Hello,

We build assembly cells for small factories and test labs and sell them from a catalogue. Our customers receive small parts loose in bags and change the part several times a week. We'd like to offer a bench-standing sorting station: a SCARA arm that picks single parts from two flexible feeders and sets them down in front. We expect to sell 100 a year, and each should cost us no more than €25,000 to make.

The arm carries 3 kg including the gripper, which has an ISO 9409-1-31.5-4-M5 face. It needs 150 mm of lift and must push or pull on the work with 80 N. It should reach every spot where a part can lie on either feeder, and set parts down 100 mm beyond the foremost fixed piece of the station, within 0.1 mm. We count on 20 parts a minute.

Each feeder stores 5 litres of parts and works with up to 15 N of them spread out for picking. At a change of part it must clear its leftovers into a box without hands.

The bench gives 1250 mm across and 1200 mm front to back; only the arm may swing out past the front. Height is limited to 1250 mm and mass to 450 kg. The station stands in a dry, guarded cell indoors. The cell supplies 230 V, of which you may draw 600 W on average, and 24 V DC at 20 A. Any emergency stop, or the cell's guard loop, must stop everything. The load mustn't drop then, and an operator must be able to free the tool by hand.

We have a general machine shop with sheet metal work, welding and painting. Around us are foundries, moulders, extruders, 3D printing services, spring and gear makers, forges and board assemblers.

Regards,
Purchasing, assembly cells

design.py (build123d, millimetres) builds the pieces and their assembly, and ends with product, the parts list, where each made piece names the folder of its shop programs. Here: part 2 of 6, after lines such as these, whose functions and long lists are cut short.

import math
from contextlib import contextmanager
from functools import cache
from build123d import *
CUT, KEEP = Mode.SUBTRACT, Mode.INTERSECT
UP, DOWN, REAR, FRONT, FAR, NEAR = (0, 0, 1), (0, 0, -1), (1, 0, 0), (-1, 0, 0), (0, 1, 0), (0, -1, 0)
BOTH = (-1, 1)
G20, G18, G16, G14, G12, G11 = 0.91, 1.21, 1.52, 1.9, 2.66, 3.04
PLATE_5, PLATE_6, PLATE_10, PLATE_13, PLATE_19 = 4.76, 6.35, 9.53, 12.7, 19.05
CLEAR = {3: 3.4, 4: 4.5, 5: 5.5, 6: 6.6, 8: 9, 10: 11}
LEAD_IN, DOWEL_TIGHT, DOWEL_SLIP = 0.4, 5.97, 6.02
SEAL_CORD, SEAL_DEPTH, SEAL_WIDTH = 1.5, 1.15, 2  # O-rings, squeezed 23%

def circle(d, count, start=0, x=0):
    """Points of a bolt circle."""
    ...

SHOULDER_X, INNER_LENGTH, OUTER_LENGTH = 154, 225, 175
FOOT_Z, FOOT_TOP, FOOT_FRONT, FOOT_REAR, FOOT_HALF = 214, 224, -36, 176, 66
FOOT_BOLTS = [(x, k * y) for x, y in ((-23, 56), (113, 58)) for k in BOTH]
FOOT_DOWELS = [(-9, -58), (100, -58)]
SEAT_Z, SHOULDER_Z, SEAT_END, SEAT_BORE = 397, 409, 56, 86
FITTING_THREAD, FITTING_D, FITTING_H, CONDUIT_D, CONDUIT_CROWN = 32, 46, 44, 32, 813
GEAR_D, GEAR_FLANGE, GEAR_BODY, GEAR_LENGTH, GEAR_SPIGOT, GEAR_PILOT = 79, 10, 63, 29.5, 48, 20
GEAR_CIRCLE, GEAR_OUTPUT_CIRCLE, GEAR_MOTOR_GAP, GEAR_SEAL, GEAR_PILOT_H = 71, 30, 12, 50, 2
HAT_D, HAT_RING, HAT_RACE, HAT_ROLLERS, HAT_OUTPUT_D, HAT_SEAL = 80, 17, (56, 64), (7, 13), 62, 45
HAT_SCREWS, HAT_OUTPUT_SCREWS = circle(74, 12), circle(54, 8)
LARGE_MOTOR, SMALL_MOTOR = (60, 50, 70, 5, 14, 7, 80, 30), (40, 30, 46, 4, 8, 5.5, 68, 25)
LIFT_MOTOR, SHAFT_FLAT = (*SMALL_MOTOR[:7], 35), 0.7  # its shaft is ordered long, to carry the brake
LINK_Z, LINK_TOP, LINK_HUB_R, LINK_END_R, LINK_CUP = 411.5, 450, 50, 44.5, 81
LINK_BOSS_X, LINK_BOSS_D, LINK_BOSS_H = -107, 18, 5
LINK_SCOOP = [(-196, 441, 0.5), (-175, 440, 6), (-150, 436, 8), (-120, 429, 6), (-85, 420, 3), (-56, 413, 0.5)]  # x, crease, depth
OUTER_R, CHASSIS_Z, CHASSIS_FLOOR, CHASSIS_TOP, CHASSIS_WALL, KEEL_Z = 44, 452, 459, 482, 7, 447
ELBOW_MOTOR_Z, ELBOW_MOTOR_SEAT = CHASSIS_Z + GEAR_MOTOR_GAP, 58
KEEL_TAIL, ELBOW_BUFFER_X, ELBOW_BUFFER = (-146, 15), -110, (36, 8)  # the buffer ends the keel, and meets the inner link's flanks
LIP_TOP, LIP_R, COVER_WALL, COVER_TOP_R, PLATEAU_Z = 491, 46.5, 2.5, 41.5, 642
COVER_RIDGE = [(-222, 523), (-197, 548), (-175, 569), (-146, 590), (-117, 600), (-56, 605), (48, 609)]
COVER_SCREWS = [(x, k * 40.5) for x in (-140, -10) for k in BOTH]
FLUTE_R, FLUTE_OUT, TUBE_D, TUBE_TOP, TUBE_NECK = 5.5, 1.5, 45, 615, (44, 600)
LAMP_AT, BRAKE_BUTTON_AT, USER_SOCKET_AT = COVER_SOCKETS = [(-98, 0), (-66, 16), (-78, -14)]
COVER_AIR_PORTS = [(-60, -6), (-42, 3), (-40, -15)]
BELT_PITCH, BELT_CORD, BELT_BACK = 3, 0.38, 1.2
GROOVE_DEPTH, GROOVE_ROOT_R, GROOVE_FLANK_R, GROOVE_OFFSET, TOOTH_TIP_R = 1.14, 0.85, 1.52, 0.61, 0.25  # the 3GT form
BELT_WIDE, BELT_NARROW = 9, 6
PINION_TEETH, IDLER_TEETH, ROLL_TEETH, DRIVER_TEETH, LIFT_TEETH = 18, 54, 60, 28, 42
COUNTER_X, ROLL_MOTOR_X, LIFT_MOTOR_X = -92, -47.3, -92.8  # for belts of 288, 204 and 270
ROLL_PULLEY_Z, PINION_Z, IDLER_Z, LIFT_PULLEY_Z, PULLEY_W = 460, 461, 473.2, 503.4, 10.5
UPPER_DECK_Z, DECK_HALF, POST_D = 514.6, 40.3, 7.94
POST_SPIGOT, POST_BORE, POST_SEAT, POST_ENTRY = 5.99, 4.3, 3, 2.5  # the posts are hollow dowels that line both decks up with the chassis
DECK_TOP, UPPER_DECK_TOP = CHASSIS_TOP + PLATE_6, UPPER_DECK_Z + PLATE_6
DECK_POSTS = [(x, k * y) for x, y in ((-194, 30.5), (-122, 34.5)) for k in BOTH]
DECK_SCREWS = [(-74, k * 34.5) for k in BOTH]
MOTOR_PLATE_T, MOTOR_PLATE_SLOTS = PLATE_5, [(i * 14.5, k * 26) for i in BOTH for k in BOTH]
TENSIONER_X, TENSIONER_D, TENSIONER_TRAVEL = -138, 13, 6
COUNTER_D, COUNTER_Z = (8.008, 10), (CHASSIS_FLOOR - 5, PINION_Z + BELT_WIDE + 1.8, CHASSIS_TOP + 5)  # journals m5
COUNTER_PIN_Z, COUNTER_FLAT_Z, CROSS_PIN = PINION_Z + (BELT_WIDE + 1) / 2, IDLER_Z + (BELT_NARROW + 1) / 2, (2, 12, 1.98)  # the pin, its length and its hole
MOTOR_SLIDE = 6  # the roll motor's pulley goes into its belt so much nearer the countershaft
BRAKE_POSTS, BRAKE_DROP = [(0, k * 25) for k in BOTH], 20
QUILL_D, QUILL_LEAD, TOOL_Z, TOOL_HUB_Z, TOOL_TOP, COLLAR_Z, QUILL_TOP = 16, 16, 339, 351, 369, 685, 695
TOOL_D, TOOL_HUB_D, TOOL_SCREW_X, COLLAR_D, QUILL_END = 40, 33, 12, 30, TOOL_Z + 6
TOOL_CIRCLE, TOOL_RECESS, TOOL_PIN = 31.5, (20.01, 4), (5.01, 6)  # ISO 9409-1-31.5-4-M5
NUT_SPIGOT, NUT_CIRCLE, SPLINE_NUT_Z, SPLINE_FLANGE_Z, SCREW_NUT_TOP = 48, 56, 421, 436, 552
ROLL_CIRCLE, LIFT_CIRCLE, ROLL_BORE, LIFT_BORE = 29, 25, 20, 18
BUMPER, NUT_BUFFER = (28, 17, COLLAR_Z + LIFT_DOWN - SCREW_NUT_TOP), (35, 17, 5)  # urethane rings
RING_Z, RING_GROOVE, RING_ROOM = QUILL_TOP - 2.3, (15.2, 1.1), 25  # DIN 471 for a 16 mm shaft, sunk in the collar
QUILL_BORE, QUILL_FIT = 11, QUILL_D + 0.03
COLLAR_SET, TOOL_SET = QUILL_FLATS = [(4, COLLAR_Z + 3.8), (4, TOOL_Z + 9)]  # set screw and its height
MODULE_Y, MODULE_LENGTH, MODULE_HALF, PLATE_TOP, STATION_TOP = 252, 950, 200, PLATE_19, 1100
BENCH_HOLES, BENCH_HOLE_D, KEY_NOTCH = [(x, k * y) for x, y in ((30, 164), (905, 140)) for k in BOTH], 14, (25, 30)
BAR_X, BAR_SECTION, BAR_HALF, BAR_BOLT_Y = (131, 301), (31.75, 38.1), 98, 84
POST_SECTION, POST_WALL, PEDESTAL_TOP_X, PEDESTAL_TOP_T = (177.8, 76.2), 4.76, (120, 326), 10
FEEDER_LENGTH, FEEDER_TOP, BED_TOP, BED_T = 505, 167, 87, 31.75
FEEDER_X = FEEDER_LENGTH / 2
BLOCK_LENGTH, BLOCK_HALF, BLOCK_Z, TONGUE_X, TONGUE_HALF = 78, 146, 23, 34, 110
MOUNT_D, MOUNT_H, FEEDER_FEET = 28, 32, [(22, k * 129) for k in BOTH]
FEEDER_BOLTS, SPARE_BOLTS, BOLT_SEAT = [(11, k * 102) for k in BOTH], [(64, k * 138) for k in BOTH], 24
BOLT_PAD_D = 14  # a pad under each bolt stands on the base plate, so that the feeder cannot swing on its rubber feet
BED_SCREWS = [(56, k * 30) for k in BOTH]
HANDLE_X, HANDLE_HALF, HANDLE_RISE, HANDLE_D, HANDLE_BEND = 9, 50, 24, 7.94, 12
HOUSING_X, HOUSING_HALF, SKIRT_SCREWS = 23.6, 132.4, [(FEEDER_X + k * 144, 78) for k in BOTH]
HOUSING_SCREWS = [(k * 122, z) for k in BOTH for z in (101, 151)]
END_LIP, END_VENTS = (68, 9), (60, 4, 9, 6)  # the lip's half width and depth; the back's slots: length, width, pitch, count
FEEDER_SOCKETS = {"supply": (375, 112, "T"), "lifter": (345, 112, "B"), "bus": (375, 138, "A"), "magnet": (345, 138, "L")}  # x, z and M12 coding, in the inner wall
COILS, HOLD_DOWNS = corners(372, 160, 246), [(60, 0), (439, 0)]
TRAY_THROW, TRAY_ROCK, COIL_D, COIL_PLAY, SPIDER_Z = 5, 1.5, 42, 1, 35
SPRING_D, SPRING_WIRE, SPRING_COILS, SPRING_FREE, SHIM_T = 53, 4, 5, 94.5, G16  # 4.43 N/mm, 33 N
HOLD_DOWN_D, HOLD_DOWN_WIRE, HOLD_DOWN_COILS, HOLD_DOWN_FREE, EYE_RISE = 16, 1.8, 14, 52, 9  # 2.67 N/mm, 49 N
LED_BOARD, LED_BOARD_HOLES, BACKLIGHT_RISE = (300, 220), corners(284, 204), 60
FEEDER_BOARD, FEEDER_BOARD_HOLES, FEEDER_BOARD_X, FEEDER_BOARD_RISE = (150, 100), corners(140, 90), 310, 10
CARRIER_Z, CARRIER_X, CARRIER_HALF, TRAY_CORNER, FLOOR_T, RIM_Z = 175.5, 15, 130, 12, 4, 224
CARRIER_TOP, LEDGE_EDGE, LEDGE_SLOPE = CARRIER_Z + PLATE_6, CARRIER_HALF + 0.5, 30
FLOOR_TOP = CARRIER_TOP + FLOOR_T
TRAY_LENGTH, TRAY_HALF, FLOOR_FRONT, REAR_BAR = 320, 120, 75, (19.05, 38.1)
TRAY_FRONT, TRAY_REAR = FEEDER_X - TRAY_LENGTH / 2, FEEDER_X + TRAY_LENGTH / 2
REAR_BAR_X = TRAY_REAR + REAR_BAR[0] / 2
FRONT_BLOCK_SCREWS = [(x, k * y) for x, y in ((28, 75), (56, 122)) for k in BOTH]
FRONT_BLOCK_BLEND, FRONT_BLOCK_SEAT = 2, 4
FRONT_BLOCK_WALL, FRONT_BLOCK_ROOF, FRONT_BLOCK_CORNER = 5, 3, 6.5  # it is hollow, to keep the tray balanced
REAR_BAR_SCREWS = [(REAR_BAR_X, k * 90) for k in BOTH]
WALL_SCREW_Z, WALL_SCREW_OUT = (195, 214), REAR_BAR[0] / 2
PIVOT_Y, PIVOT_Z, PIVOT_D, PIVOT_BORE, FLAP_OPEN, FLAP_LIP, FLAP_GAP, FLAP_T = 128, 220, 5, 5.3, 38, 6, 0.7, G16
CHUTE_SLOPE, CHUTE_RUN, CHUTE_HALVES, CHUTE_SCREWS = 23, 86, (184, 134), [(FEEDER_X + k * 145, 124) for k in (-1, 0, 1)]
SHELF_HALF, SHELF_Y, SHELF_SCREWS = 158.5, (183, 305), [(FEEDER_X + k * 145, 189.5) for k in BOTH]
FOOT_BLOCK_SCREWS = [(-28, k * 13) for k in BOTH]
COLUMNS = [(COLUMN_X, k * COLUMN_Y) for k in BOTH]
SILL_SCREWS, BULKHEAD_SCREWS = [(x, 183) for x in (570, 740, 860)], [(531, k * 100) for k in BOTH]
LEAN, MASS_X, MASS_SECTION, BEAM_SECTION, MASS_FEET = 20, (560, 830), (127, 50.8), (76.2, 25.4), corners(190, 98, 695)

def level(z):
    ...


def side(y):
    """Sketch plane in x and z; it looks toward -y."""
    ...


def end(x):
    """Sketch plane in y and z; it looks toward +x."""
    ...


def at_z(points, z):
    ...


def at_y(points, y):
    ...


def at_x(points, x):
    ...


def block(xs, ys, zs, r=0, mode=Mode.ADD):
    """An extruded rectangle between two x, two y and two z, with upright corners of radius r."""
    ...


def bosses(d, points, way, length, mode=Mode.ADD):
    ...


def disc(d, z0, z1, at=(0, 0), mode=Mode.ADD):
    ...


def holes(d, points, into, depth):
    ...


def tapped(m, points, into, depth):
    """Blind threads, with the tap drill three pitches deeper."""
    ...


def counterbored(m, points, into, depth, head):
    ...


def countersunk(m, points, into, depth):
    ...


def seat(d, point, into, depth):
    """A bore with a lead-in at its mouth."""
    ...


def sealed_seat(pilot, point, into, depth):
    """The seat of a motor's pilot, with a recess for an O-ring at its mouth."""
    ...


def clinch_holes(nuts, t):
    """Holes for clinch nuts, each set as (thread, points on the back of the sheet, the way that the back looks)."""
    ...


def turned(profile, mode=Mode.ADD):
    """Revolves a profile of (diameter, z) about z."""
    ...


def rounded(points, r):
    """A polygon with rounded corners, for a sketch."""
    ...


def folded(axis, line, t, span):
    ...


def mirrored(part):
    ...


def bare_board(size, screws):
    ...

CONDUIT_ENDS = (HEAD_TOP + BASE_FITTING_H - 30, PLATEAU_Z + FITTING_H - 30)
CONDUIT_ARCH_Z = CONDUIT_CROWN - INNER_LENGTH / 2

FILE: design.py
@cache
def make_conduit():
    """Both ends lie on joint axes, so the arch keeps its shape and only swivels."""
    with BuildPart() as conduit:
        with BuildLine(Plane.XZ):
            Line((0, CONDUIT_ENDS[0]), (0, CONDUIT_ARCH_Z))
            ThreePointArc((0, CONDUIT_ARCH_Z), (-INNER_LENGTH / 2, CONDUIT_CROWN), (-INNER_LENGTH, CONDUIT_ARCH_Z))
            Line((-INNER_LENGTH, CONDUIT_ARCH_Z), (-INNER_LENGTH, CONDUIT_ENDS[1]))
        with BuildSketch(level(CONDUIT_ENDS[0])):
            Circle(CONDUIT_D / 2)
            Circle(13, mode=CUT)
        sweep()
        spots = [(0, 0, CONDUIT_ENDS[0]), (-INNER_LENGTH, 0, CONDUIT_ENDS[1])]
        bosses(CONDUIT_D + 4, spots, UP, 3.8)
        holes(26, spots, UP, 3.8)
    return conduit.part


# ---------------------------------------------------------------- Arm: motors and reducers


@cache
def make_motor_case(size):
    """Stator, bearings and encoder; the shaft points along +z from the flange at z = 0."""
    flange, pilot, bolt_circle, screw, shaft, thick, length, _ = size
    with BuildPart() as case:
        with BuildSketch():
            Rectangle(flange, flange)
            Circle(0.665 * flange, mode=KEEP)
        extrude(amount=-thick)
        with BuildSketch(level(-thick)):
            RegularPolygon(0.485 * flange, 8, major_radius=False, rotation=22.5)
        extrude(amount=thick + 16 - length)
        disc(0.9 * flange, -length, 16 - length)  # absolute encoder
        block((0.4 * flange, flange / 2 + 6), (-8, 8), (2 - length, 32 - length))  # power and encoder sockets
        disc(pilot, 0, 2.5)
        holes(CLEAR[screw], at_z(circle(bolt_circle, 4, 45), 0), DOWN, thick)
        turned([(0, 3), (shaft + 0.1, 3), (shaft + 0.1, -10), (flange / 2 + 0.6, -10), (flange / 2 + 0.6, 22 - length), (shaft + 0.1, 22 - length), (shaft + 0.1, 8 - length), (0, 8 - length)], CUT)
    return case.part


@cache
def make_motor_rotor(size):
    flange, _, _, _, shaft, _, length, tip = size
    with BuildPart() as rotor:
        turned([(0, tip), (shaft - 1, tip), (shaft, tip - 0.5), (shaft, -10.1), (flange / 2, -10.1), (flange / 2, 22.1 - length), (shaft, 22.1 - length), (shaft, 9 - length), (0, 9 - length)])
        block((shaft / 2 - SHAFT_FLAT, shaft), (-shaft, shaft), (5, tip), mode=CUT)
        holes(3, [(0, 0, tip)], DOWN, 8)
    return rotor.part


def flatted_bore(shaft, z0, z1):
    with BuildSketch(level(z0)) as bore:
        Circle(shaft / 2 + 0.01)
        with Locations((shaft - SHAFT_FLAT + 0.01, 0)):
            Rectangle(shaft, shaft, mode=CUT)
    extrude(bore.sketch, amount=z1 - z0, mode=CUT)


@cache
def make_circular_spline():
    """Housing with the circular spline and the outer race of the crossed-roller bearing."""
    groove = GEAR_SEAL + 2 * SEAL_WIDTH
    with BuildPart() as housing:
        turned([(43, -3), (GEAR_SPIGOT - 1, -3), (GEAR_SPIGOT, -2.5), (GEAR_SPIGOT, 0), (GEAR_SEAL, 0), (GEAR_SEAL, SEAL_DEPTH), (groove, SEAL_DEPTH), (groove, 0), (GEAR_D, 0), (GEAR_D, GEAR_FLANGE),
                (GEAR_BODY, GEAR_FLANGE), (GEAR_BODY, 28), (48.1, 28), (48.1, 26.05), (54.1, 26.05), (54.1, 21.95), (48.1, 21.95), (48.1, 14), (43, 14)])
        holes(CLEAR[4], at_z(circle(GEAR_CIRCLE, 6), 0), UP, GEAR_FLANGE)
    return housing.part


@cache
def make_flexspline():
    """Flexspline cup with the output flange and the bearing's inner race."""
    tip = GEAR_LENGTH + GEAR_PILOT_H
    with BuildPart() as cup:
        turned([(41, 1), (42.8, 1), (42.8, 21), (48, 21), (48, 22), (54, 22), (54, 26), (48, 26), (48, GEAR_LENGTH), (GEAR_PILOT, GEAR_LENGTH), (GEAR_PILOT, tip - 0.5), (GEAR_PILOT - 1, tip),
                (10, tip), (10, 20.5), (41, 20.5)])
        holes(5, at_z(circle(GEAR_OUTPUT_CIRCLE, 6), GEAR_LENGTH), DOWN, 8.5)
    return cup.part


@cache
def make_wave_generator():
    shaft, shaft_end = SMALL_MOTOR[4], SMALL_MOTOR[7] - GEAR_MOTOR_GAP
    with BuildPart() as plug:
        turned([(0, 2), (40.8, 2), (40.8, 9), (21, 9), (21, shaft_end + 2), (0, shaft_end + 2)])
        flatted_bore(shaft, 2, shaft_end)
        holes(CLEAR[3], [(0, 0, shaft_end)], UP, 2)
    return plug.part


@cache
def make_hat_flexspline():
    """The fixed part: the flexspline, whose brim lies under the bearing's outer ring."""
    groove, (bore, track), (low, high) = GEAR_SEAL + 2 * SEAL_WIDTH, (d + 0.1 for d in HAT_RACE), HAT_ROLLERS
    with BuildPart() as hat:
        turned([(41, -3), (GEAR_SPIGOT - 1, -3), (GEAR_SPIGOT, -2.5), (GEAR_SPIGOT, 0), (GEAR_SEAL, 0), (GEAR_SEAL, SEAL_DEPTH), (groove, SEAL_DEPTH), (groove, 0), (HAT_D, 0), (HAT_D, HAT_RING),
                (bore, HAT_RING), (bore, high + 0.05), (track, high + 0.05), (track, low - 0.05), (bore, low - 0.05), (bore, 2.5), (42.8, 2.5), (42.8, GEAR_LENGTH - 2), (41, GEAR_LENGTH - 2)])
        holes(CLEAR[3], at_z(HAT_SCREWS, 0), UP, HAT_RING)
    return hat.part


@cache
def make_hat_circular_spline():
    """The output: the circular spline on the bearing's inner ring. Its rim is the link's pilot, and an O-ring lies in its face."""
    (ring, track), (low, high), top, groove = HAT_RACE, HAT_ROLLERS, GEAR_LENGTH, HAT_SEAL + 2 * SEAL_WIDTH
    with BuildPart() as spline:
        turned([(43, 3), (ring, 3), (ring, low), (track, low), (track, high), (ring, high), (ring, HAT_RING + 0.5), (HAT_OUTPUT_D, HAT_RING + 0.5), (HAT_OUTPUT_D, top - 0.5), (HAT_OUTPUT_D - 1, top),
                (groove, top), (groove, top - SEAL_DEPTH), (HAT_SEAL, top - SEAL_DEPTH), (HAT_SEAL, top), (43, top)])
        holes(4, at_z(HAT_OUTPUT_SCREWS, top), DOWN, 9)
    return spline.part


@cache
def make_hat_wave_generator():
    shaft, shaft_end = LARGE_MOTOR[4], LARGE_MOTOR[7] - GEAR_MOTOR_GAP
    with BuildPart() as plug:
        turned([(0, 2), (21, 2), (21, shaft_end + 1), (40.8, shaft_end + 1), (40.8, shaft_end + 8), (12, shaft_end + 8), (12, shaft_end + 2), (0, shaft_end + 2)])
        flatted_bore(shaft, 2, shaft_end)
        holes(CLEAR[3], [(0, 0, shaft_end)], UP, 2)
    return plug.part


# ---------------------------------------------------------------- Arm: links


def hull_section(z, x0, r0, x1, r1):
    """Two round ends, at x0 and at x1 further forward, joined by straight sides."""
    s = (r0 - r1) / (x0 - x1)
    c = math.sqrt(1 - s * s)
    a, b = [[Vector(x - r * s, k * r * c, z) for k in BOTH] for x, r in ((x0, r0), (x1, r1))]
    return Wire([Edge.make_three_point_arc(a[0], (x0 + r0, 0, z), a[1]), Edge.make_line(a[1], b[1]), Edge.make_three_point_arc(b[1], (x1 - r1, 0, z), b[0]), Edge.make_line(b[0], a[0])])


def hull(z0, z1, x0, r0, x1, r1, draft=1.2):
    """That outline at z0, drawn in toward z1."""
    less = abs(z1 - z0) * math.tan(math.radians(draft))
    return Solid.make_loft([hull_section(z0, x0, r0, x1, r1), hull_section(z1, x0, r0 - less, x1, r1 - less)], ruled=True)


def cone(d, x, y, z0, z1, draft=2):
    """A cast boss or pocket, d across at z0 and drawn in toward z1."""
    return Solid.make_cone(d / 2, d / 2 - abs(z1 - z0) * math.tan(math.radians(draft)), abs(z1 - z0), Plane((x, y, z0), z_dir=UP if z1 > z0 else DOWN))


SHOULDER_OUTPUT_Z, ELBOW_OUTPUT_Z = SHOULDER_Z + GEAR_LENGTH, CHASSIS_Z - GEAR_LENGTH


def elbow_cup(top):
    return cone(LINK_CUP - 5, -INNER_LENGTH, 0, top, ELBOW_OUTPUT_Z + 2)


@cache
def link_casting(stock=0):
    with BuildPart() as link:
        add(hull(LINK_TOP + stock, LINK_Z, 0, LINK_HUB_R, -INNER_LENGTH, LINK_END_R))
        if stock:
            add(cone(LINK_BOSS_D + 2 * stock + 0.5, LINK_BOSS_X, 0, LINK_TOP, LINK_TOP + LINK_BOSS_H + stock))
        disc(LINK_BOSS_D, LINK_TOP, LINK_TOP + LINK_BOSS_H, (LINK_BOSS_X, 0))
        for k in BOTH:
            flank = lambda x: LINK_HUB_R + (LINK_HUB_R - LINK_END_R) * x / INNER_LENGTH
            scoop = [Wire.make_polygon([(x, k * (flank(x) + 0.3), z + 1), (x, k * (flank(x) - 1 - depth), LINK_Z - 1), (x, k * 60, LINK_Z - 1), (x, k * 60, z + 1)]) for x, z, depth in LINK_SCOOP]
            add(Solid.make_loft(scoop), mode=CUT)
        for x0, x1 in ((-78, -81), (-144, -147)):  # pockets from below with a rib between
            add(hull(LINK_Z - 1, LINK_TOP - 7, x0, 30, x1, 30, 3), mode=CUT)
        add(cone(LINK_CUP - 5, 0, 0, LINK_Z - 1, SHOULDER_OUTPUT_Z - GEAR_PILOT_H - 2), mode=CUT)
        add(elbow_cup(LINK_TOP + stock), mode=CUT)
    return link.part


@cache
def make_inner_link():
    floor, elbow = SHOULDER_OUTPUT_Z - GEAR_PILOT_H, -INNER_LENGTH
    with BuildPart() as link:
        add(link_casting())
        seat(LINK_CUP, (0, 0, LINK_Z), UP, floor - LINK_Z)
        seat(HAT_OUTPUT_D + 0.02, (0, 0, floor), UP, GEAR_PILOT_H)
        counterbored(4, at_z(HAT_OUTPUT_SCREWS, LINK_TOP), DOWN, LINK_TOP - SHOULDER_OUTPUT_Z, LINK_TOP - SHOULDER_OUTPUT_Z - 6)
        seat(LINK_CUP, (elbow, 0, LINK_TOP), DOWN, LINK_TOP - ELBOW_OUTPUT_Z)
        seat(GEAR_PILOT + 0.02, (elbow, 0, ELBOW_OUTPUT_Z), DOWN, GEAR_PILOT_H + SEAL_DEPTH)  # with an O-ring on its floor
        counterbored(5, at_z(circle(GEAR_OUTPUT_CIRCLE, 6, x=elbow), LINK_Z), UP, ELBOW_OUTPUT_Z - LINK_Z, ELBOW_OUTPUT_Z - LINK_Z - 5.5)
    return link.part


@cache
def chassis_casting(stock=0):
    inner = OUTER_R - CHASSIS_WALL
    with BuildPart() as chassis:
        add(hull(CHASSIS_Z, CHASSIS_TOP + stock, 0, OUTER_R + 0.4, -OUTER_LENGTH, OUTER_R + 0.4))
        add(hull(CHASSIS_Z, KEEL_Z - stock, *KEEL_TAIL, -OUTER_LENGTH, 37, 20))
        if stock:
            add(cone(GEAR_D + 3, 0, 0, CHASSIS_Z, CHASSIS_Z - stock, 5))
        with BuildPart(mode=CUT):  # tub with lugs and the elbow motor's pad
            add(hull(CHASSIS_TOP + 4, CHASSIS_FLOOR, 0, inner + 0.5, -OUTER_LENGTH, inner + 0.5, 2))
            add(cone(200, 60, 0, CHASSIS_FLOOR - 1, ELBOW_MOTOR_Z + 2), mode=CUT)
            for x, y in DECK_POSTS + DECK_SCREWS:
                lean = Vector(min(x + OUTER_LENGTH, 0), y).normalized() * 2
                add(cone(15, x + lean.X, y + lean.Y, CHASSIS_FLOOR - 1, CHASSIS_TOP + 5, 1.5), mode=CUT)
    return chassis.part


@cache
def make_outer_chassis():
    with BuildPart() as chassis:
        add(chassis_casting())
        seat(GEAR_SPIGOT + 0.02, (0, 0, CHASSIS_Z), UP, 3.5)
        disc(ELBOW_MOTOR_SEAT, ELBOW_MOTOR_Z, CHASSIS_TOP, mode=CUT)
        sealed_seat(SMALL_MOTOR[1], (0, 0, ELBOW_MOTOR_Z), DOWN, GEAR_MOTOR_GAP)
        tapped(4, at_z(circle(GEAR_CIRCLE, 6), CHASSIS_Z), UP, 7)
        tapped(4, at_z(circle(SMALL_MOTOR[2], 4, 45), ELBOW_MOTOR_Z), DOWN, 5.6)
        seat(NUT_SPIGOT + 0.02, (-OUTER_LENGTH, 0, KEEL_Z), UP, CHASSIS_FLOOR - KEEL_Z)
        holes(4, at_z(circle(NUT_CIRCLE, 4, 0, -OUTER_LENGTH), KEEL_Z), UP, CHASSIS_FLOOR - KEEL_Z)
        seat(16, (COUNTER_X, 0, CHASSIS_FLOOR), DOWN, 5)  # bearing 688
        holes(13, [(COUNTER_X, 0, CHASSIS_FLOOR)], DOWN, 5.5)
        holes(6, [(ELBOW_BUFFER_X, 0, CHASSIS_Z)], UP, CHASSIS_FLOOR - CHASSIS_Z)
        tapped(4, at_z(DECK_SCREWS, CHASSIS_TOP), DOWN, 9)
        tapped(4, at_z(DECK_POSTS, CHASSIS_TOP), DOWN, 13)
        holes(DOWEL_SLIP, at_z(DECK_POSTS, CHASSIS_TOP), DOWN, POST_SEAT)
        tapped(3, at_z(COVER_SCREWS, CHASSIS_TOP), DOWN, 8)
    return chassis.part


@cache
def make_elbow_buffer():
    d, height = ELBOW_BUFFER
    with BuildPart() as buffer:
        disc(d, 0, height)
        countersunk(6, [(0, 0, 0)], UP, height)
    return buffer.part


def cover_body(inset, z0):
    """Tapering walls under a roof that sweeps up from the nose."""
    ridge = [(x + inset * 0.7 * (z < 595), z - inset * (0.8 if z < 595 else 1)) for x, z in COVER_RIDGE]
    with BuildPart() as body:
        add(Solid.make_loft([hull_section(z0, 0, OUTER_R - inset, -OUTER_LENGTH, OUTER_R - inset), hull_section(TUBE_TOP, -3, COVER_TOP_R - inset, -OUTER_LENGTH - 2, COVER_TOP_R - inset)], ruled=True))
        with BuildSketch(side(60)):
            with BuildLine():
                Spline(*ridge)
                Polyline(ridge[-1], (ridge[-1][0], 470), (ridge[0][0], 470), ridge[0])
            make_face()
        extrude(amount=120, dir=NEAR, mode=KEEP)
        fillet(max(body.faces(), key=lambda f: f.center().Z).edges(), 5 - inset)
    return body.part


def plateau(inset):
    return hull(570, PLATEAU_Z - 1.6 * inset, 0, 33 - inset, -88, 29 - inset, 2)


@cache
def make_outer_cover():
    flutes = [(x, y + math.copysign(FLUTE_OUT, y)) for x, y in COVER_SCREWS]
    with BuildPart() as cover:
        add([cover_body(0, CHASSIS_TOP), plateau(0)])
        disc(TUBE_D, 530, TUBE_TOP, (-OUTER_LENGTH, 0))
        with BuildPart(mode=CUT):
            add([cover_body(COVER_WALL, CHASSIS_TOP - 1), plateau(COVER_WALL)])
            add([cone(2 * (FLUTE_R + COVER_WALL), x, y, CHASSIS_TOP - 2, TUBE_TOP, -1.2) for x, y in flutes], mode=CUT)
            disc(TUBE_D - 2 * COVER_WALL, 520, TUBE_TOP - COVER_WALL, (-OUTER_LENGTH, 0))
            disc(COLLAR_D + 3, 520, TUBE_TOP + 1, (-OUTER_LENGTH, 0))
        with BuildSketch(level(CHASSIS_TOP)):
            with Locations((-OUTER_LENGTH / 2, 0)):
                SlotCenterToCenter(OUTER_LENGTH, 2 * LIP_R)
                SlotCenterToCenter(OUTER_LENGTH, 2 * OUTER_R - 3, mode=CUT)
        extrude(amount=LIP_TOP - CHASSIS_TOP)
        add([cone(2 * FLUTE_R, x, y, LIP_TOP, TUBE_TOP + 1, -1.2) for x, y in flutes], mode=CUT)
        with BuildSketch(level(TUBE_NECK[1])):
            with Locations((-OUTER_LENGTH, 0)):
                Circle(TUBE_D / 2 + 0.5)
                Circle(TUBE_NECK[0] / 2, mode=CUT)
        extrude(amount=TUBE_TOP - TUBE_NECK[1], mode=CUT)
        counterbored(3, at_z(COVER_SCREWS, LIP_TOP), DOWN, LIP_TOP - CHASSIS_TOP, 2.5)
        for d, spots in ((FITTING_THREAD + 0.6, [(0, 0)]), (12.4, COVER_SOCKETS), (10.4, COVER_AIR_PORTS)):
            holes(d, at_z(spots, PLATEAU_Z), DOWN, 6)
    return cover.part


def deck_outline(rear):
    with BuildSketch() as outline:
        with Locations((-OUTER_LENGTH, 0)):
            Circle(DECK_HALF)
        with Locations((-OUTER_LENGTH, 0)):
            Rectangle(OUTER_LENGTH + rear, 2 * DECK_HALF, align=(Align.MIN, Align.CENTER))
        with Locations([(x, y + math.copysign(FLUTE_OUT, y)) for x, y in COVER_SCREWS]):
            Circle(FLUTE_R + COVER_WALL + 1.5, mode=CUT)
    return outline.sketch


@cache
def make_lower_deck():
    with BuildPart() as deck:
        extrude(Pos(0, 0, CHASSIS_TOP) * deck_outline(-26), amount=PLATE_6, dir=UP)
        holes(24, [(-OUTER_LENGTH, 0, CHASSIS_TOP)], UP, PLATE_6)
        seat(16, (COUNTER_X, 0, CHASSIS_TOP), UP, 5.2)  # bearing 688, with end play
        with BuildSketch(level(CHASSIS_TOP)):
            with Locations((TENSIONER_X, tensioner_y() - TENSIONER_TRAVEL / 2)):
                SlotCenterToCenter(TENSIONER_TRAVEL, CLEAR[4], rotation=90)
            with Locations((ROLL_MOTOR_X - MOTOR_SLIDE / 2, 0)):
                SlotCenterToCenter(MOTOR_SLIDE, 24)
        extrude(amount=PLATE_6, mode=CUT)
        holes(13, [(COUNTER_X, 0, CHASSIS_TOP)], UP, PLATE_6)
        holes(CLEAR[4], at_z(DECK_SCREWS, CHASSIS_TOP), UP, PLATE_6)
        holes(DOWEL_SLIP, at_z(DECK_POSTS, CHASSIS_TOP), UP, PLATE_6)
        holes(4, [(ROLL_MOTOR_X + x, y, CHASSIS_TOP) for x, y in MOTOR_PLATE_SLOTS], UP, PLATE_6)
    return deck.part


@cache
def make_upper_deck():
    with BuildPart() as deck:
        with BuildSketch(level(UPPER_DECK_Z)):
            add(deck_outline(-71))
            with Locations((LIFT_MOTOR_X, 0)):
                Circle(17, mode=CUT)
                SlotOverall(62, 11, rotation=90, mode=CUT)
        extrude(amount=PLATE_6)
        seat(NUT_SPIGOT + 0.02, (-OUTER_LENGTH, 0, UPPER_DECK_TOP), DOWN, PLATE_6)
        holes(CLEAR[4], at_z(DECK_POSTS, UPPER_DECK_Z), UP, PLATE_6)
        holes(DOWEL_SLIP, at_z(DECK_POSTS, UPPER_DECK_Z), UP, POST_SEAT)
        holes(4, at_z(circle(NUT_CIRCLE, 4, 30, -OUTER_LENGTH) + [(LIFT_MOTOR_X + x, y) for x, y in MOTOR_PLATE_SLOTS], UPPER_DECK_Z), UP, PLATE_6)
    return deck.part


POST_Z = (-PLATE_6 - POST_ENTRY, UPPER_DECK_Z - DECK_TOP, UPPER_DECK_Z - DECK_TOP + POST_ENTRY)


@cache
def make_deck_post():
    (low, shoulder, high), tip = POST_Z, POST_SPIGOT - 2 * LEAD_IN
    with BuildPart() as post:
        turned([(POST_BORE, low), (tip, low), (POST_SPIGOT, low + LEAD_IN), (POST_SPIGOT, 0), (POST_D, 0), (POST_D, shoulder), (POST_SPIGOT, shoulder), (POST_SPIGOT, high - LEAD_IN), (tip, high), (POST_BORE, high)])
    return post.part


@cache
def make_motor_plate():
    """Its slots set the belt's tension."""
    with BuildPart() as plate:
        with BuildSketch():
            RectangleRounded(42, 64, 3)
            Circle(SMALL_MOTOR[1] / 2 + 0.1, mode=CUT)
            with Locations(MOTOR_PLATE_SLOTS):
                SlotCenterToCenter(2, 4.8, mode=CUT)
        extrude(amount=MOTOR_PLATE_T)
        holes(4, at_z(circle(SMALL_MOTOR[2], 4, 45), 0), UP, MOTOR_PLATE_T)
        holes(3, at_z(BRAKE_POSTS, 0), UP, MOTOR_PLATE_T)
    return plate.part


# ---------------------------------------------------------------- Arm: belts, brake and quill


def tip_d(teeth):
    return teeth * BELT_PITCH / math.pi - 2 * BELT_CORD


def toothed(teeth, z0, z1):
    """3GT teeth: each groove has a round root and two arced flanks, and each lip is rounded."""
    tip, lean = tip_d(teeth) / 2, math.asin(GROOVE_OFFSET / (GROOVE_FLANK_R - GROOVE_ROOT_R))
    root = Vector(tip - GROOVE_DEPTH + GROOVE_ROOT_R, 0)
    centre = root + Vector(math.cos(lean), -math.sin(lean)) * (GROOVE_FLANK_R - GROOVE_ROOT_R)
    knee, middle, mouth = (centre + Vector(-math.cos(a), math.sin(a)) * GROOVE_FLANK_R for a in (lean, math.pi / 2, math.pi - lean))
    with BuildSketch() as groove:
        with BuildLine():
            RadiusArc(root - Vector(GROOVE_ROOT_R, 0), knee, GROOVE_ROOT_R)
            ThreePointArc(knee, middle, mouth)
            Line(mouth, (mouth.X, 0))
            mirror(about=Plane.XZ)
        make_face()
    with BuildSketch(level(z0)) as wheel:
        Circle(tip)
        with PolarLocations(0, teeth):
            add(groove.sketch, mode=CUT)
        fillet([v for v in wheel.vertices() if math.hypot(v.X, v.Y) > tip - 0.001], TOOTH_TIP_R)
    extrude(wheel.sketch, amount=z1 - z0)


@cache
def make_flanged_pulley(teeth, bore, width, hub=0, hub_d=10, pinned=False):
    """Stock pulley with an M3 set screw or a cross pin along x, in its hub or through its teeth."""
    with BuildPart() as pulley:
        toothed(teeth, 0, width)
        disc(tip_d(teeth) + 4, -0.8, 0)
        disc(tip_d(teeth) + 4, width, width + 0.8)
        if hub:
            disc(hub_d, width + 0.8, width + hub)
        disc(bore, -1, width + hub + 1, mode=CUT)
        holes(CROSS_PIN[0] if pinned else 3, [(-tip_d(teeth) * pinned, 0, pulley_screw_z(width, hub))], REAR, 2 * tip_d(teeth))
    return pulley.part


def pulley_screw_z(width, hub):
    return width + hub / 2 + 0.4 if hub > 4 else width / 2

@cache
def make_roll_pulley():
    with BuildPart() as pulley:
        toothed(ROLL_TEETH, 0, PULLEY_W)
        seat(ROLL_BORE, (0, 0, 0), UP, PULLEY_W)
        holes(CLEAR[4], at_z(circle(ROLL_CIRCLE, 4), 0), UP, PULLEY_W)
    return pulley.part


@cache
def make_pulley_flange():
    with BuildPart() as flange:
        disc(tip_d(ROLL_TEETH) + 3.5, 0, G20)
        disc(20.5, 0, G20, mode=CUT)
        holes(CLEAR[4], at_z(circle(ROLL_CIRCLE, 4), 0), UP, G20)
    return flange.part


@cache
def make_lift_pulley():
    with BuildPart() as pulley:
        toothed(LIFT_TEETH, 0, PULLEY_W)
        seat(LIFT_BORE, (0, 0, PULLEY_W), DOWN, PULLEY_W)
        holes(CLEAR[3], at_z(circle(LIFT_CIRCLE, 4), 0), UP, PULLEY_W)
    return pulley.part


@cache
def make_countershaft():
    (low, shoulder, high), (journal, middle) = COUNTER_Z, COUNTER_D
    with BuildPart() as shaft:
        turned([(0, low), (journal - 2 * LEAD_IN, low), (journal, low + LEAD_IN), (journal, shoulder), (middle, shoulder), (middle, CHASSIS_TOP), (journal, CHASSIS_TOP),
                (journal, high - LEAD_IN), (journal - 2 * LEAD_IN, high), (0, high)])
        block((middle / 2 - SHAFT_FLAT, 6), (-5, 5), (COUNTER_FLAT_Z - 2.5, COUNTER_FLAT_Z + 2.5), mode=CUT)  # for the idler's set screw
        holes(CROSS_PIN[2], [(-middle, 0, COUNTER_PIN_Z)], REAR, 2 * middle)
    return shaft.part


@cache
def make_belt(x0, teeth0, x1, teeth1, width):
    """Closed belt lying on both pulleys' tips; its teeth are left plain."""
    r0, r1 = tip_d(teeth0) / 2, tip_d(teeth1) / 2
    with BuildPart() as belt:
        with BuildSketch():
            add(Face(hull_section(0, x0, r0 + BELT_BACK, x1, r1 + BELT_BACK), [hull_section(0, x0, r0, x1, r1)]))
        extrude(amount=width, dir=UP)
    return belt.part


def tensioner_y():
    """Where the roller meets the back of the roll belt's straight run; it is drawn there, not pressed in."""
    small, large = (tip_d(teeth) / 2 + BELT_BACK for teeth in (PINION_TEETH, ROLL_TEETH))
    slope = math.asin((large - small) / (COUNTER_X + OUTER_LENGTH))
    return (small + TENSIONER_D / 2 + (COUNTER_X - TENSIONER_X) * math.sin(slope)) / math.cos(slope)


@cache
def make_belt_tensioner():
    top = PINION_Z + BELT_WIDE + 1
    with BuildPart() as roller:
        turned([(0, PINION_Z), (TENSIONER_D, PINION_Z), (TENSIONER_D, top), (10, top), (10, CHASSIS_TOP), (4, CHASSIS_TOP), (4, CHASSIS_TOP - 8), (0, CHASSIS_TOP - 8)])
    return roller.part


@cache
def make_brake_body():
    """Coil, springs and armature, hung by two ears at z = 0."""
    with BuildPart() as body:
        disc(37, -12, 0)
        with BuildSketch():
            SlotOverall(58, 9, rotation=90)
        extrude(amount=-3)
        holes(CLEAR[3], at_z(BRAKE_POSTS, 0), DOWN, 3)
        turned([(0, 1), (15, 1), (15, -2.95), (31, -2.95), (31, -5.05), (15, -5.05), (15, -13), (0, -13)], CUT)
    return body.part


@cache
def make_brake_rotor():
    with BuildPart() as rotor:
        turned([(0, -1), (14, -1), (14, -3), (30, -3), (30, -5), (14, -5), (14, -8), (0, -8)])
        flatted_bore(SMALL_MOTOR[4], -8, -1)
    return rotor.part


SPLINE_GROOVES = [(0, k * (QUILL_D / 2 + 0.8)) for k in BOTH]


@cache
def make_quill():
    groove, width = RING_GROOVE
    with BuildPart() as quill:
        turned([(QUILL_BORE, QUILL_END), (QUILL_D - 1, QUILL_END), (QUILL_D, QUILL_END + 0.5), (QUILL_D, RING_Z), (groove, RING_Z), (groove, RING_Z + width), (QUILL_D, RING_Z + width),
                (QUILL_D, QUILL_TOP - 0.3), (QUILL_D - 0.6, QUILL_TOP), (QUILL_BORE, QUILL_TOP)])
        holes(3, at_z(SPLINE_GROOVES, TOOL_Z), UP, QUILL_TOP - TOOL_Z)
        for m, z in QUILL_FLATS:
            block((QUILL_D / 2 - SHAFT_FLAT, QUILL_D), (-5, 5), (z - m / 2 - 0.1, z + m / 2 + 0.1), mode=CUT)
    return quill.part


@cache
def make_spline_housing():
    with BuildPart() as ring:
        turned([(36.1, SPLINE_NUT_Z + 0.5), (44, SPLINE_NUT_Z + 0.5), (44, SPLINE_FLANGE_Z), (68, SPLINE_FLANGE_Z), (68, KEEL_Z), (NUT_SPIGOT, KEEL_Z), (NUT_SPIGOT, CHASSIS_FLOOR - 1), (36.1, CHASSIS_FLOOR - 1),
                (36.1, KEEL_Z + 0.05), (42.1, KEEL_Z + 0.05), (42.1, SPLINE_FLANGE_Z - 0.05), (36.1, SPLINE_FLANGE_Z - 0.05)])
        holes(CLEAR[4], at_z(circle(NUT_CIRCLE, 4), SPLINE_FLANGE_Z), UP, KEEL_Z - SPLINE_FLANGE_Z)
        with BuildSketch(level(SPLINE_FLANGE_Z)):
            with PolarLocations(NUT_CIRCLE / 2 + 4, 4):
                SlotCenterToCenter(8, 8)
        extrude(amount=7, mode=CUT)
    return ring.part


@cache
def make_spline_nut():
    with BuildPart() as nut:
        bore, face = QUILL_D + 0.06, SPLINE_NUT_Z + NUT_BUFFER[2]
        turned([(bore, face), (36, face), (36, SPLINE_FLANGE_Z), (42, SPLINE_FLANGE_Z), (42, KEEL_Z), (36, KEEL_Z), (36, ROLL_PULLEY_Z), (19.96, ROLL_PULLEY_Z), (19.96, ROLL_PULLEY_Z + 4), (bore, ROLL_PULLEY_Z + 4)])
        bosses(2.94, at_z(SPLINE_GROOVES, face + 2), UP, 32)  # the rows of balls
        holes(4, at_z(circle(ROLL_CIRCLE, 4), ROLL_PULLEY_Z), DOWN, 10)
    return nut.part


@cache
def make_screw_housing():
    z = UPPER_DECK_TOP
    with BuildPart() as ring:
        turned([(32.1, UPPER_DECK_Z), (NUT_SPIGOT, UPPER_DECK_Z), (NUT_SPIGOT, z), (64, z), (64, z + 6), (44, z + 6), (44, z + 16), (32.1, z + 16), (32.1, z + 10.05), (38.1, z + 10.05), (38.1, z - 0.05), (32.1, z - 0.05)])
        holes(CLEAR[4], at_z(circle(NUT_CIRCLE, 4, 30), z), UP, 6)
    return ring.part


@cache
def make_screw_nut():
    z, bore, face = UPPER_DECK_TOP, QUILL_D + 0.06, LIFT_PULLEY_Z + PULLEY_W
    with BuildPart() as nut:
        turned([(bore, face - 3), (17.96, face - 3), (17.96, face), (32, face), (32, z), (38, z), (38, z + 10), (32, z + 10), (32, SCREW_NUT_TOP - 6), (24, SCREW_NUT_TOP - 6), (24, SCREW_NUT_TOP), (bore, SCREW_NUT_TOP)])
        holes(3, at_z(circle(LIFT_CIRCLE, 4), face), UP, 8)
    return nut.part


@cache
def make_quill_ring():
    """It takes the collar's blow."""
    with BuildPart() as ring:
        with BuildSketch(level(RING_Z)):
            with Locations((0.5, 0)):
                Circle(9.3)
            with Locations([(-9.4, k * 2.6) for k in BOTH]):
                Circle(1.9)
                Circle(0.85, mode=CUT)
            Circle(RING_GROOVE[0] / 2, mode=CUT)
            Rectangle(12, 1.6, align=(Align.MAX, Align.CENTER), mode=CUT)
        extrude(amount=1)
    return ring.part


# ---------------------------------------------------------------- Arm: quill ends and what stands on the cover


@cache
def make_quill_collar():
    with BuildPart() as collar:
        bore = QUILL_FIT
        turned([(bore + 0.8, COLLAR_Z), (COLLAR_D - 1, COLLAR_Z), (COLLAR_D, COLLAR_Z + 0.5), (COLLAR_D, QUILL_TOP - 0.5), (COLLAR_D - 1, QUILL_TOP),
                (RING_ROOM, QUILL_TOP), (RING_ROOM, RING_Z), (bore, RING_Z), (bore, COLLAR_Z + 0.4)])
        holes(COLLAR_SET[0], [(0, 0, COLLAR_SET[1])], REAR, COLLAR_D)
    return collar.part


TOOL_SCREWS = [(k * TOOL_SCREW_X, TOOL_HUB_Z + 10) for k in BOTH]


@cache
def make_tool_flange():
    with BuildPart() as flange:
        turned([(QUILL_BORE, TOOL_Z), (TOOL_D - 1, TOOL_Z), (TOOL_D, TOOL_Z + 0.5), (TOOL_D, TOOL_HUB_Z), (TOOL_HUB_D, TOOL_HUB_Z), (TOOL_HUB_D, TOOL_TOP), (QUILL_BORE, TOOL_TOP)])
        seat(QUILL_FIT, (0, 0, TOOL_TOP), DOWN, TOOL_TOP - QUILL_END)
        holes(TOOL_SET[0], [(0, 0, TOOL_SET[1])], REAR, TOOL_D)  # clocks it on the quill's flat
        block((-30, 30), (-30, 0), (TOOL_HUB_Z, TOOL_TOP), mode=CUT)
        holes(4, at_y(TOOL_SCREWS, 0), FAR, TOOL_HUB_D)
        seat(TOOL_RECESS[0], (0, 0, TOOL_Z), UP, TOOL_RECESS[1])  # gripper face to ISO 9409-1
        holes(TOOL_PIN[0], [(-TOOL_CIRCLE / 2, 0, TOOL_Z)], UP, TOOL_PIN[1])
        tapped(5, at_z(circle(TOOL_CIRCLE, 4, 45), TOOL_Z), UP, 7.5)
    return flange.part


@cache
def make_tool_clamp():
    with BuildPart() as cap:
        turned([(QUILL_D, TOOL_HUB_Z + 1), (TOOL_HUB_D, TOOL_HUB_Z + 1), (TOOL_HUB_D, TOOL_TOP), (QUILL_D, TOOL_TOP)])
        block((-30, 30), (-1, 30), (TOOL_HUB_Z, TOOL_TOP), mode=CUT)
        counterbored(4, at_y(TOOL_SCREWS, -17), FAR, 17, 11.5)
    return cap.part


@cache
def make_lamp_lens():
    with BuildPart() as lens:
        Sphere(7.4)
        block((-9, 9), (-9, 9), (-9, 0), mode=CUT)
    return lens.part


@cache
def make_push_button(d, collar, height, inside):
    with BuildPart() as button:
        turned([(0, -inside), (d, -inside), (d, 0), (collar, 0), (collar, height - 1), (collar - 2, height), (0, height)])
    return button.part


# ---------------------------------------------------------------- Base plates and pedestal


def both_sides(points):
    return [(x, k * y) for x, y in points for k in BOTH]


def both_ends(points):
    return points + [(FEEDER_LENGTH - x, y) for x, y in points]


@cache
def make_base_plate():
    length, width = KEY_NOTCH
    with BuildPart() as plate:
        block((0, MODULE_LENGTH), (-MODULE_HALF, MODULE_HALF), (0, PLATE_TOP), r=3)
        block((-20, length), (-width / 2, width / 2), (0, PLATE_TOP), r=10, mode=CUT)
        holes(BENCH_HOLE_D, at_z(BENCH_HOLES, 0), UP, PLATE_TOP)
        countersunk(10, at_z(COLUMNS, 0), UP, PLATE_TOP)
        countersunk(6, [(cx + x, cy + y, 0) for cx, cy in COLUMNS for x, y in FOOT_BLOCK_SCREWS], UP, PLATE_TOP)
        for m, spots in ((4, both_sides(SHELF_SCREWS)), (5, both_sides(SILL_SCREWS) + BULKHEAD_SCREWS), (6, MASS_FEET + both_ends(FEEDER_BOLTS)), (10, both_sides([(x, MODULE_Y - BAR_BOLT_Y) for x in BAR_X]))):
            holes(m, at_z(spots, 0), UP, PLATE_TOP)
    return plate.part


@cache
def make_pedestal_bar():
    w, h = BAR_SECTION
    with BuildPart() as bar:
        block((-w / 2, w / 2), (-BAR_HALF, BAR_HALF), (0, h))
        counterbored(10, [(0, k * BAR_BOLT_Y, h) for k in BOTH], DOWN, h, 12)
    return bar.part


POST_LENGTH = FOOT_Z - PEDESTAL_TOP_T - PLATE_TOP - BAR_SECTION[1]


@cache
def make_pedestal_post():
    with BuildPart() as post:
        with BuildSketch():
            RectangleRounded(*POST_SECTION, 2 * POST_WALL)
            RectangleRounded(*(v - 2 * POST_WALL for v in POST_SECTION), POST_WALL, mode=CUT)
        extrude(amount=POST_LENGTH)
    return post.part


@cache
def make_pedestal_top():
    t = PEDESTAL_TOP_T
    with BuildPart() as top:
        block(PEDESTAL_TOP_X, (-FOOT_HALF, FOOT_HALF), (0, t), r=8)
        holes(CLEAR[8], [(SHOULDER_X + x, y, 0) for x, y in FOOT_BOLTS], UP, t)
        holes(DOWEL_TIGHT, [(SHOULDER_X + x, y, 0) for x, y in FOOT_DOWELS], UP, t)
        holes(20, [(sum(BAR_X) / 2, 0, 0)], UP, t)
    return top.part


# ---------------------------------------------------------------- Feeder


@cache
def make_rubber_mount():
    with BuildPart() as mount:
        turned([(0, -10), (6, -10), (6, 0), (MOUNT_D, 0), (MOUNT_D, MOUNT_H), (0, MOUNT_H)])
    return mount.part


@cache
def make_feeder_block():
    foot_top, height = PLATE_TOP + MOUNT_H, BED_TOP - BLOCK_Z
    with BuildPart() as body:
        block((0, BLOCK_LENGTH), (-BLOCK_HALF, BLOCK_HALF), (BLOCK_Z, BED_TOP))
        fillet(body.edges().filter_by(Axis.Z).group_by(Axis.X)[0], TRAY_CORNER)
        for k in BOTH:
            block((-20, 54), (k * 113, k * 170), (BLOCK_Z, foot_top), r=8, mode=CUT)
        block((TONGUE_X - 0.3, 100), (-TONGUE_HALF - 0.3, TONGUE_HALF + 0.3), (BED_TOP - BED_T, BED_TOP), r=10, mode=CUT)
        tapped(6, at_z(FEEDER_FEET, foot_top), UP, 12)
        tapped(8, at_z(BED_SCREWS, BED_TOP - BED_T), DOWN, 18)
        counterbored(4, [(HANDLE_X, k * HANDLE_HALF, BLOCK_Z) for k in BOTH], UP, height, 30)
        bosses(BOLT_PAD_D, at_z(FEEDER_BOLTS, PLATE_TOP), UP, BLOCK_Z - PLATE_TOP)
        counterbored(6, at_z(FEEDER_BOLTS + SPARE_BOLTS, BED_TOP), DOWN, BED_TOP - PLATE_TOP, BOLT_SEAT)
    return body.part


@cache
def make_feeder_bed():
    """The counterweight that the coils push against."""
    half, shoulder, z = HOUSING_HALF - G16, BLOCK_LENGTH + 11, BED_TOP - BED_T
    quarter = [(TONGUE_X, TONGUE_HALF), (shoulder, TONGUE_HALF), (shoulder, half)]
    flank = quarter + [(FEEDER_LENGTH - x, y) for x, y in quarter[::-1]]
    with BuildPart() as bed:
        with BuildSketch(level(z)):
            add(rounded(flank + [(x, -y) for x, y in flank[::-1]], 10.2))
        extrude(amount=BED_T)
        counterbored(8, at_z(both_ends(BED_SCREWS), BED_TOP), DOWN, BED_T, 12)
        tapped(6, at_z(COILS, BED_TOP), DOWN, 10)
        tapped(5, at_z(HOLD_DOWNS, BED_TOP), DOWN, 8)
        tapped(3, [(FEEDER_X + x, y, BED_TOP) for x, y in LED_BOARD_HOLES] + [(FEEDER_BOARD_X + x, y, BED_TOP) for x, y in FEEDER_BOARD_HOLES], DOWN, 6)
        for k in BOTH:
            tapped(4, at_y(SKIRT_SCREWS, k * half), (0, -k, 0), 8)
    return bed.part


@cache
def make_feeder_handle():
    with BuildPart() as handle:
        with BuildLine(Plane.YZ):
            FilletPolyline((-HANDLE_HALF, 0), (-HANDLE_HALF, HANDLE_RISE), (HANDLE_HALF, HANDLE_RISE), (HANDLE_HALF, 0), radius=HANDLE_BEND)
        with BuildSketch():
            with Locations((0, -HANDLE_HALF)):
                Circle(HANDLE_D / 2)
        sweep()
        tapped(4, [(0, k * HANDLE_HALF, 0) for k in BOTH], UP, 7.5)
    return handle.part


WALL_NUTS = [(3, at_x([p for p in HOUSING_SCREWS if p[0] < 0], x), way) for x, way in ((HOUSING_X + G16, REAR), (FEEDER_LENGTH - HOUSING_X - G16, FRONT))]
CHUTE_NUTS = [(3, [(x, -y, FEEDER_TOP - G16) for x, y in CHUTE_SCREWS], DOWN)]


@cache
def wall_blank():
    """The wall on the feeder's -y side."""
    y, x0, x1, low = -HOUSING_HALF, HOUSING_X, FEEDER_LENGTH - HOUSING_X, BED_TOP + 0.3
    with BuildPart() as wall:
        folded("z", [(x0, y + 18), (x0, y), (x1, y), (x1, y + 18)], G16, (low, FEEDER_TOP - 2 * G16 - 0.2))
        folded("x", [(y + 15, FEEDER_TOP), (y, FEEDER_TOP), (y, low)], G16, (BLOCK_LENGTH + 1, FEEDER_LENGTH - BLOCK_LENGTH - 1))
        block((BLOCK_LENGTH + 1, FEEDER_LENGTH - BLOCK_LENGTH - 1), (y, y + G16), (68, low))
        holes(CLEAR[4], at_y(SKIRT_SCREWS, y), FAR, G16)
        clinch_holes(WALL_NUTS, G16)
    return wall.part


@cache
def make_feeder_wall():
    with BuildPart() as wall:
        add(wall_blank())
        clinch_holes(CHUTE_NUTS, G16)
    return wall.part


def feeder_sockets(s):
    """Where each lead plugs into the wall that looks toward the arm."""
    return {lead: (x, -s * HOUSING_HALF, z) for lead, (x, z, _) in FEEDER_SOCKETS.items()}


@cache
def make_socket_wall_far():
    with BuildPart() as wall:
        add(wall_blank())
        holes(12.4, feeder_sockets(1).values(), FAR, G16)
    return wall.part


@cache
def make_socket_wall_near():
    return mirrored(make_socket_wall_far())


@cache
def make_feeder_front():
    """A lip between two reliefs stiffens its top edge."""
    x, (half, depth), relief = HOUSING_X - G16, END_LIP, FEEDER_TOP - 2 * G16 - 2
    with BuildPart() as plate:
        with BuildSketch(end(x)):
            add(rounded([(k * (HOUSING_HALF - 2), z) for k, z in ((-1, BED_TOP + 0.3), (1, BED_TOP + 0.3), (1, FEEDER_TOP), (-1, FEEDER_TOP))], 2))
            with Locations((0, relief)):
                Rectangle(2 * (half + G16), 10, align=(Align.CENTER, Align.MIN), mode=CUT)
            with Locations(HOUSING_SCREWS):
                Circle(CLEAR[3] / 2, mode=CUT)
        extrude(amount=G16)
        folded("y", [(x + depth, FEEDER_TOP), (x, FEEDER_TOP), (x, relief)], G16, (-half, half))
    return plate.part


@cache
def make_feeder_back():
    length, width, pitch, count = END_VENTS
    with BuildPart() as plate:
        add(make_feeder_front())
        with BuildSketch(end(HOUSING_X)):
            with Locations((0, (BED_TOP + FEEDER_TOP) / 2)):
                with GridLocations(length + pitch, pitch, 2, count):
                    SlotOverall(length, width)
        extrude(amount=-G16, mode=CUT)
    return plate.part


@cache
def make_grommet(hole, sheet):
    with BuildPart() as grommet:
        turned([(hole - 5, -2), (hole + 5, -2), (hole + 5, 0), (hole, 0), (hole, sheet), (hole + 3, sheet), (hole + 1, sheet + 2), (hole - 5, sheet + 2)])
    return grommet.part


COIL_HEIGHT = CARRIER_Z - BED_TOP
SPRING_LENGTH, HOLD_DOWN_LENGTH = COIL_HEIGHT - SHIM_T, COIL_HEIGHT - 2 * EYE_RISE


@cache
def make_coil_magnet():
    neck, gap = 20 + 2 * COIL_PLAY, 30 + 2 * COIL_PLAY
    with BuildPart() as cup:
        turned([(0, -8), (6, -8), (6, 0), (COIL_D, 0), (COIL_D, 58), (neck, 58), (neck, 45 + TRAY_THROW), (gap, 45 + TRAY_THROW), (gap, 25 - TRAY_THROW), (0, 25 - TRAY_THROW)])
    return cup.part


@cache
def make_coil_mover():
    """It has no guide: a spider centres it in the air gap, and lets it tilt as the tray rocks."""
    rim = 29.9 + 2 * COIL_PLAY
    with BuildPart() as mover:
        turned([(0, 25), (30, 25), (30, SPIDER_Z - 0.2), (rim, SPIDER_Z - 0.2), (rim, SPIDER_Z + 0.2), (30, SPIDER_Z + 0.2), (30, 45), (20, 45), (20, COIL_HEIGHT - 8), (COIL_D, COIL_HEIGHT - 8), (COIL_D, COIL_HEIGHT), (5, COIL_HEIGHT), (5, COIL_HEIGHT - 9), (0, COIL_HEIGHT - 9)])
    return mover.part


@cache
def make_tray_spring():
    with BuildPart() as spring:
        disc(SPRING_D, 0, SPRING_LENGTH)
        disc(SPRING_D - 2 * SPRING_WIRE, 0, SPRING_LENGTH, mode=CUT)
    return spring.part


@cache
def make_spring_shim():
    with BuildPart() as shim:
        disc(SPRING_D, 0, SHIM_T)
        disc(COIL_D + 0.4, 0, SHIM_T, mode=CUT)
    return shim.part


@cache
def make_hold_down_spring():
    """It keeps the tray's springs pressed over the whole stroke."""
    with BuildPart() as spring:
        disc(HOLD_DOWN_D, 0, HOLD_DOWN_LENGTH)
        disc(HOLD_DOWN_D - 2 * HOLD_DOWN_WIRE, 0, HOLD_DOWN_LENGTH, mode=CUT)
    return spring.part


@cache
def make_spring_eye():
    """Anchor with an M5 stud below z = 0; the spring's hook goes through its eye."""
    with BuildPart() as anchor:
        turned([(0, -6), (5, -6), (5, 0), (10, 0), (10, 3), (0, 3)])
        bosses(12, [(-1, 0, EYE_RISE - 2)], REAR, 2)
        holes(6, [(-1, 0, EYE_RISE - 2)], REAR, 2)
    return anchor.part


@cache
def make_led_board():
    return bare_board(LED_BOARD, LED_BOARD_HOLES)


@cache
def make_feeder_board():
    return bare_board(FEEDER_BOARD, FEEDER_BOARD_HOLES)


@cache
def make_tray_carrier():
    with BuildPart() as carrier:
        with BuildSketch(level(CARRIER_Z)):
            with Locations((FEEDER_X, 0)):
                RectangleRounded(FEEDER_LENGTH - 2 * CARRIER_X, 2 * CARRIER_HALF, TRAY_CORNER)
                RectangleRounded(TRAY_LENGTH - 6, 2 * TRAY_HALF - 10, 6, mode=CUT)
        extrude(amount=PLATE_6)
        run = LEDGE_EDGE - TRAY_HALF
        drop = run * math.tan(math.radians(LEDGE_SLOPE))
        for k in BOTH:  # the ledges fall away from the floor, so that no part lodges under the flap; the cutter runs out under the tray's ends
            with BuildSketch(end(TRAY_FRONT)) as bevel:
                Polygon((k * TRAY_HALF, CARRIER_TOP), (k * LEDGE_EDGE, CARRIER_TOP - drop), (k * LEDGE_EDGE, CARRIER_TOP), align=None)
            extrude(bevel.sketch, amount=TRAY_LENGTH, dir=REAR, mode=CUT)
            for x, turn in ((TRAY_FRONT, -k), (TRAY_REAR, k)):
                revolve(Pos(x - TRAY_FRONT, 0, 0) * bevel.sketch, Axis((x, k * LEDGE_EDGE, 0), (0, 0, turn)), 90, mode=CUT)
        countersunk(5, at_z(COILS, CARRIER_TOP), DOWN, PLATE_6)
        holes(5, at_z(HOLD_DOWNS, CARRIER_Z), UP, PLATE_6)
        holes(4, at_z(FRONT_BLOCK_SCREWS + REAR_BAR_SCREWS, CARRIER_Z), UP, PLATE_6)
    return carrier.part


@cache
def make_tray_floor():
    with BuildPart() as floor:
        block((FLOOR_FRONT, TRAY_REAR + REAR_BAR[0]), (-TRAY_HALF, TRAY_HALF), (CARRIER_TOP, FLOOR_TOP), r=2)
        holes(CLEAR[4], at_z(REAR_BAR_SCREWS, CARRIER_TOP), UP, FLOOR_T)
    return floor.part


def wall_screws(x, y):
    return [(x, y, z) for z in WALL_SCREW_Z]


@cache
def make_tray_front():
    (lug_x, lug_y), (corner_x, _) = FRONT_BLOCK_SCREWS[1::2]
    x0, x1, y = CARRIER_X + FRONT_BLOCK_WALL, TRAY_FRONT - FRONT_BLOCK_WALL, CARRIER_HALF - FRONT_BLOCK_WALL
    half = [(x0, lug_y - 8), (lug_x + 7, lug_y - 8), (lug_x + 7, lug_y + 8), (x0, lug_y + 8), (x0, y), (corner_x - 9, y), (corner_x - 9, TRAY_HALF - 12), (x1, TRAY_HALF - 12)]
    with BuildPart() as front:
        block((CARRIER_X, TRAY_FRONT), (-CARRIER_HALF, CARRIER_HALF), (CARRIER_TOP, RIM_Z))
        fillet(front.edges().filter_by(Axis.Z).group_by(Axis.X)[0], TRAY_CORNER)
        fillet(front.faces().sort_by(Axis.Z)[-1].edges().sort_by(Axis.X)[:-1], FRONT_BLOCK_BLEND)
        for k in BOTH:
            block((66, 120), (k * TRAY_HALF, k * 150), (CARRIER_TOP, RIM_Z), r=7.2, mode=CUT)
            tapped(4, wall_screws(TRAY_FRONT - WALL_SCREW_OUT, k * TRAY_HALF), (0, -k, 0), 8)
        block((FLOOR_FRONT - 0.5, 120), (-150, 150), (CARRIER_TOP, FLOOR_TOP), mode=CUT)  # clamps the floor
        with BuildSketch(level(CARRIER_TOP)):
            add(rounded(half + [(u, -v) for u, v in half[::-1]], FRONT_BLOCK_CORNER))
        extrude(amount=RIM_Z - FRONT_BLOCK_ROOF - CARRIER_TOP, mode=CUT)
        counterbored(4, at_z(FRONT_BLOCK_SCREWS, RIM_Z), DOWN, RIM_Z - CARRIER_TOP, FRONT_BLOCK_SEAT)
    return front.part


@cache
def make_tray_rear():
    w, h = REAR_BAR
    with BuildPart() as bar:
        block((TRAY_REAR, TRAY_REAR + w), (-TRAY_HALF, TRAY_HALF), (FLOOR_TOP, FLOOR_TOP + h))
        counterbored(4, at_z(REAR_BAR_SCREWS, FLOOR_TOP + h), DOWN, h, 8)
        for k in BOTH:
            tapped(4, wall_screws(REAR_BAR_X, k * TRAY_HALF), (0, -k, 0), 8)
    return bar.part


@cache
def make_tray_wall():
    reach = TRAY_LENGTH / 2 + WALL_SCREW_OUT
    with BuildPart() as wall:
        block((-reach - 9, reach + 9), (0, G14), (CARRIER_TOP + 0.3, RIM_Z))
        holes(CLEAR[4], wall_screws(-reach, 0) + wall_screws(reach, 0), FAR, G14)
    return wall.part


LUG_Z = sum(WALL_SCREW_Z) / 2


@cache
def make_flap_lug():
    """Its ear stands at x = 0; two pivot holes let one piece serve all four corners."""
    rise = PIVOT_Z - LUG_Z
    with BuildPart() as lug:
        folded("z", [(18, 0), (0, 0), (0, -13.5)], G14, (-rise - 4.5, rise + 4.5))
        holes(CLEAR[4], [(WALL_SCREW_OUT, 0, z - LUG_Z) for z in WALL_SCREW_Z], NEAR, G14)
        holes(4, [(0, TRAY_HALF - PIVOT_Y, k * rise) for k in BOTH], REAR, G14)
    return lug.part
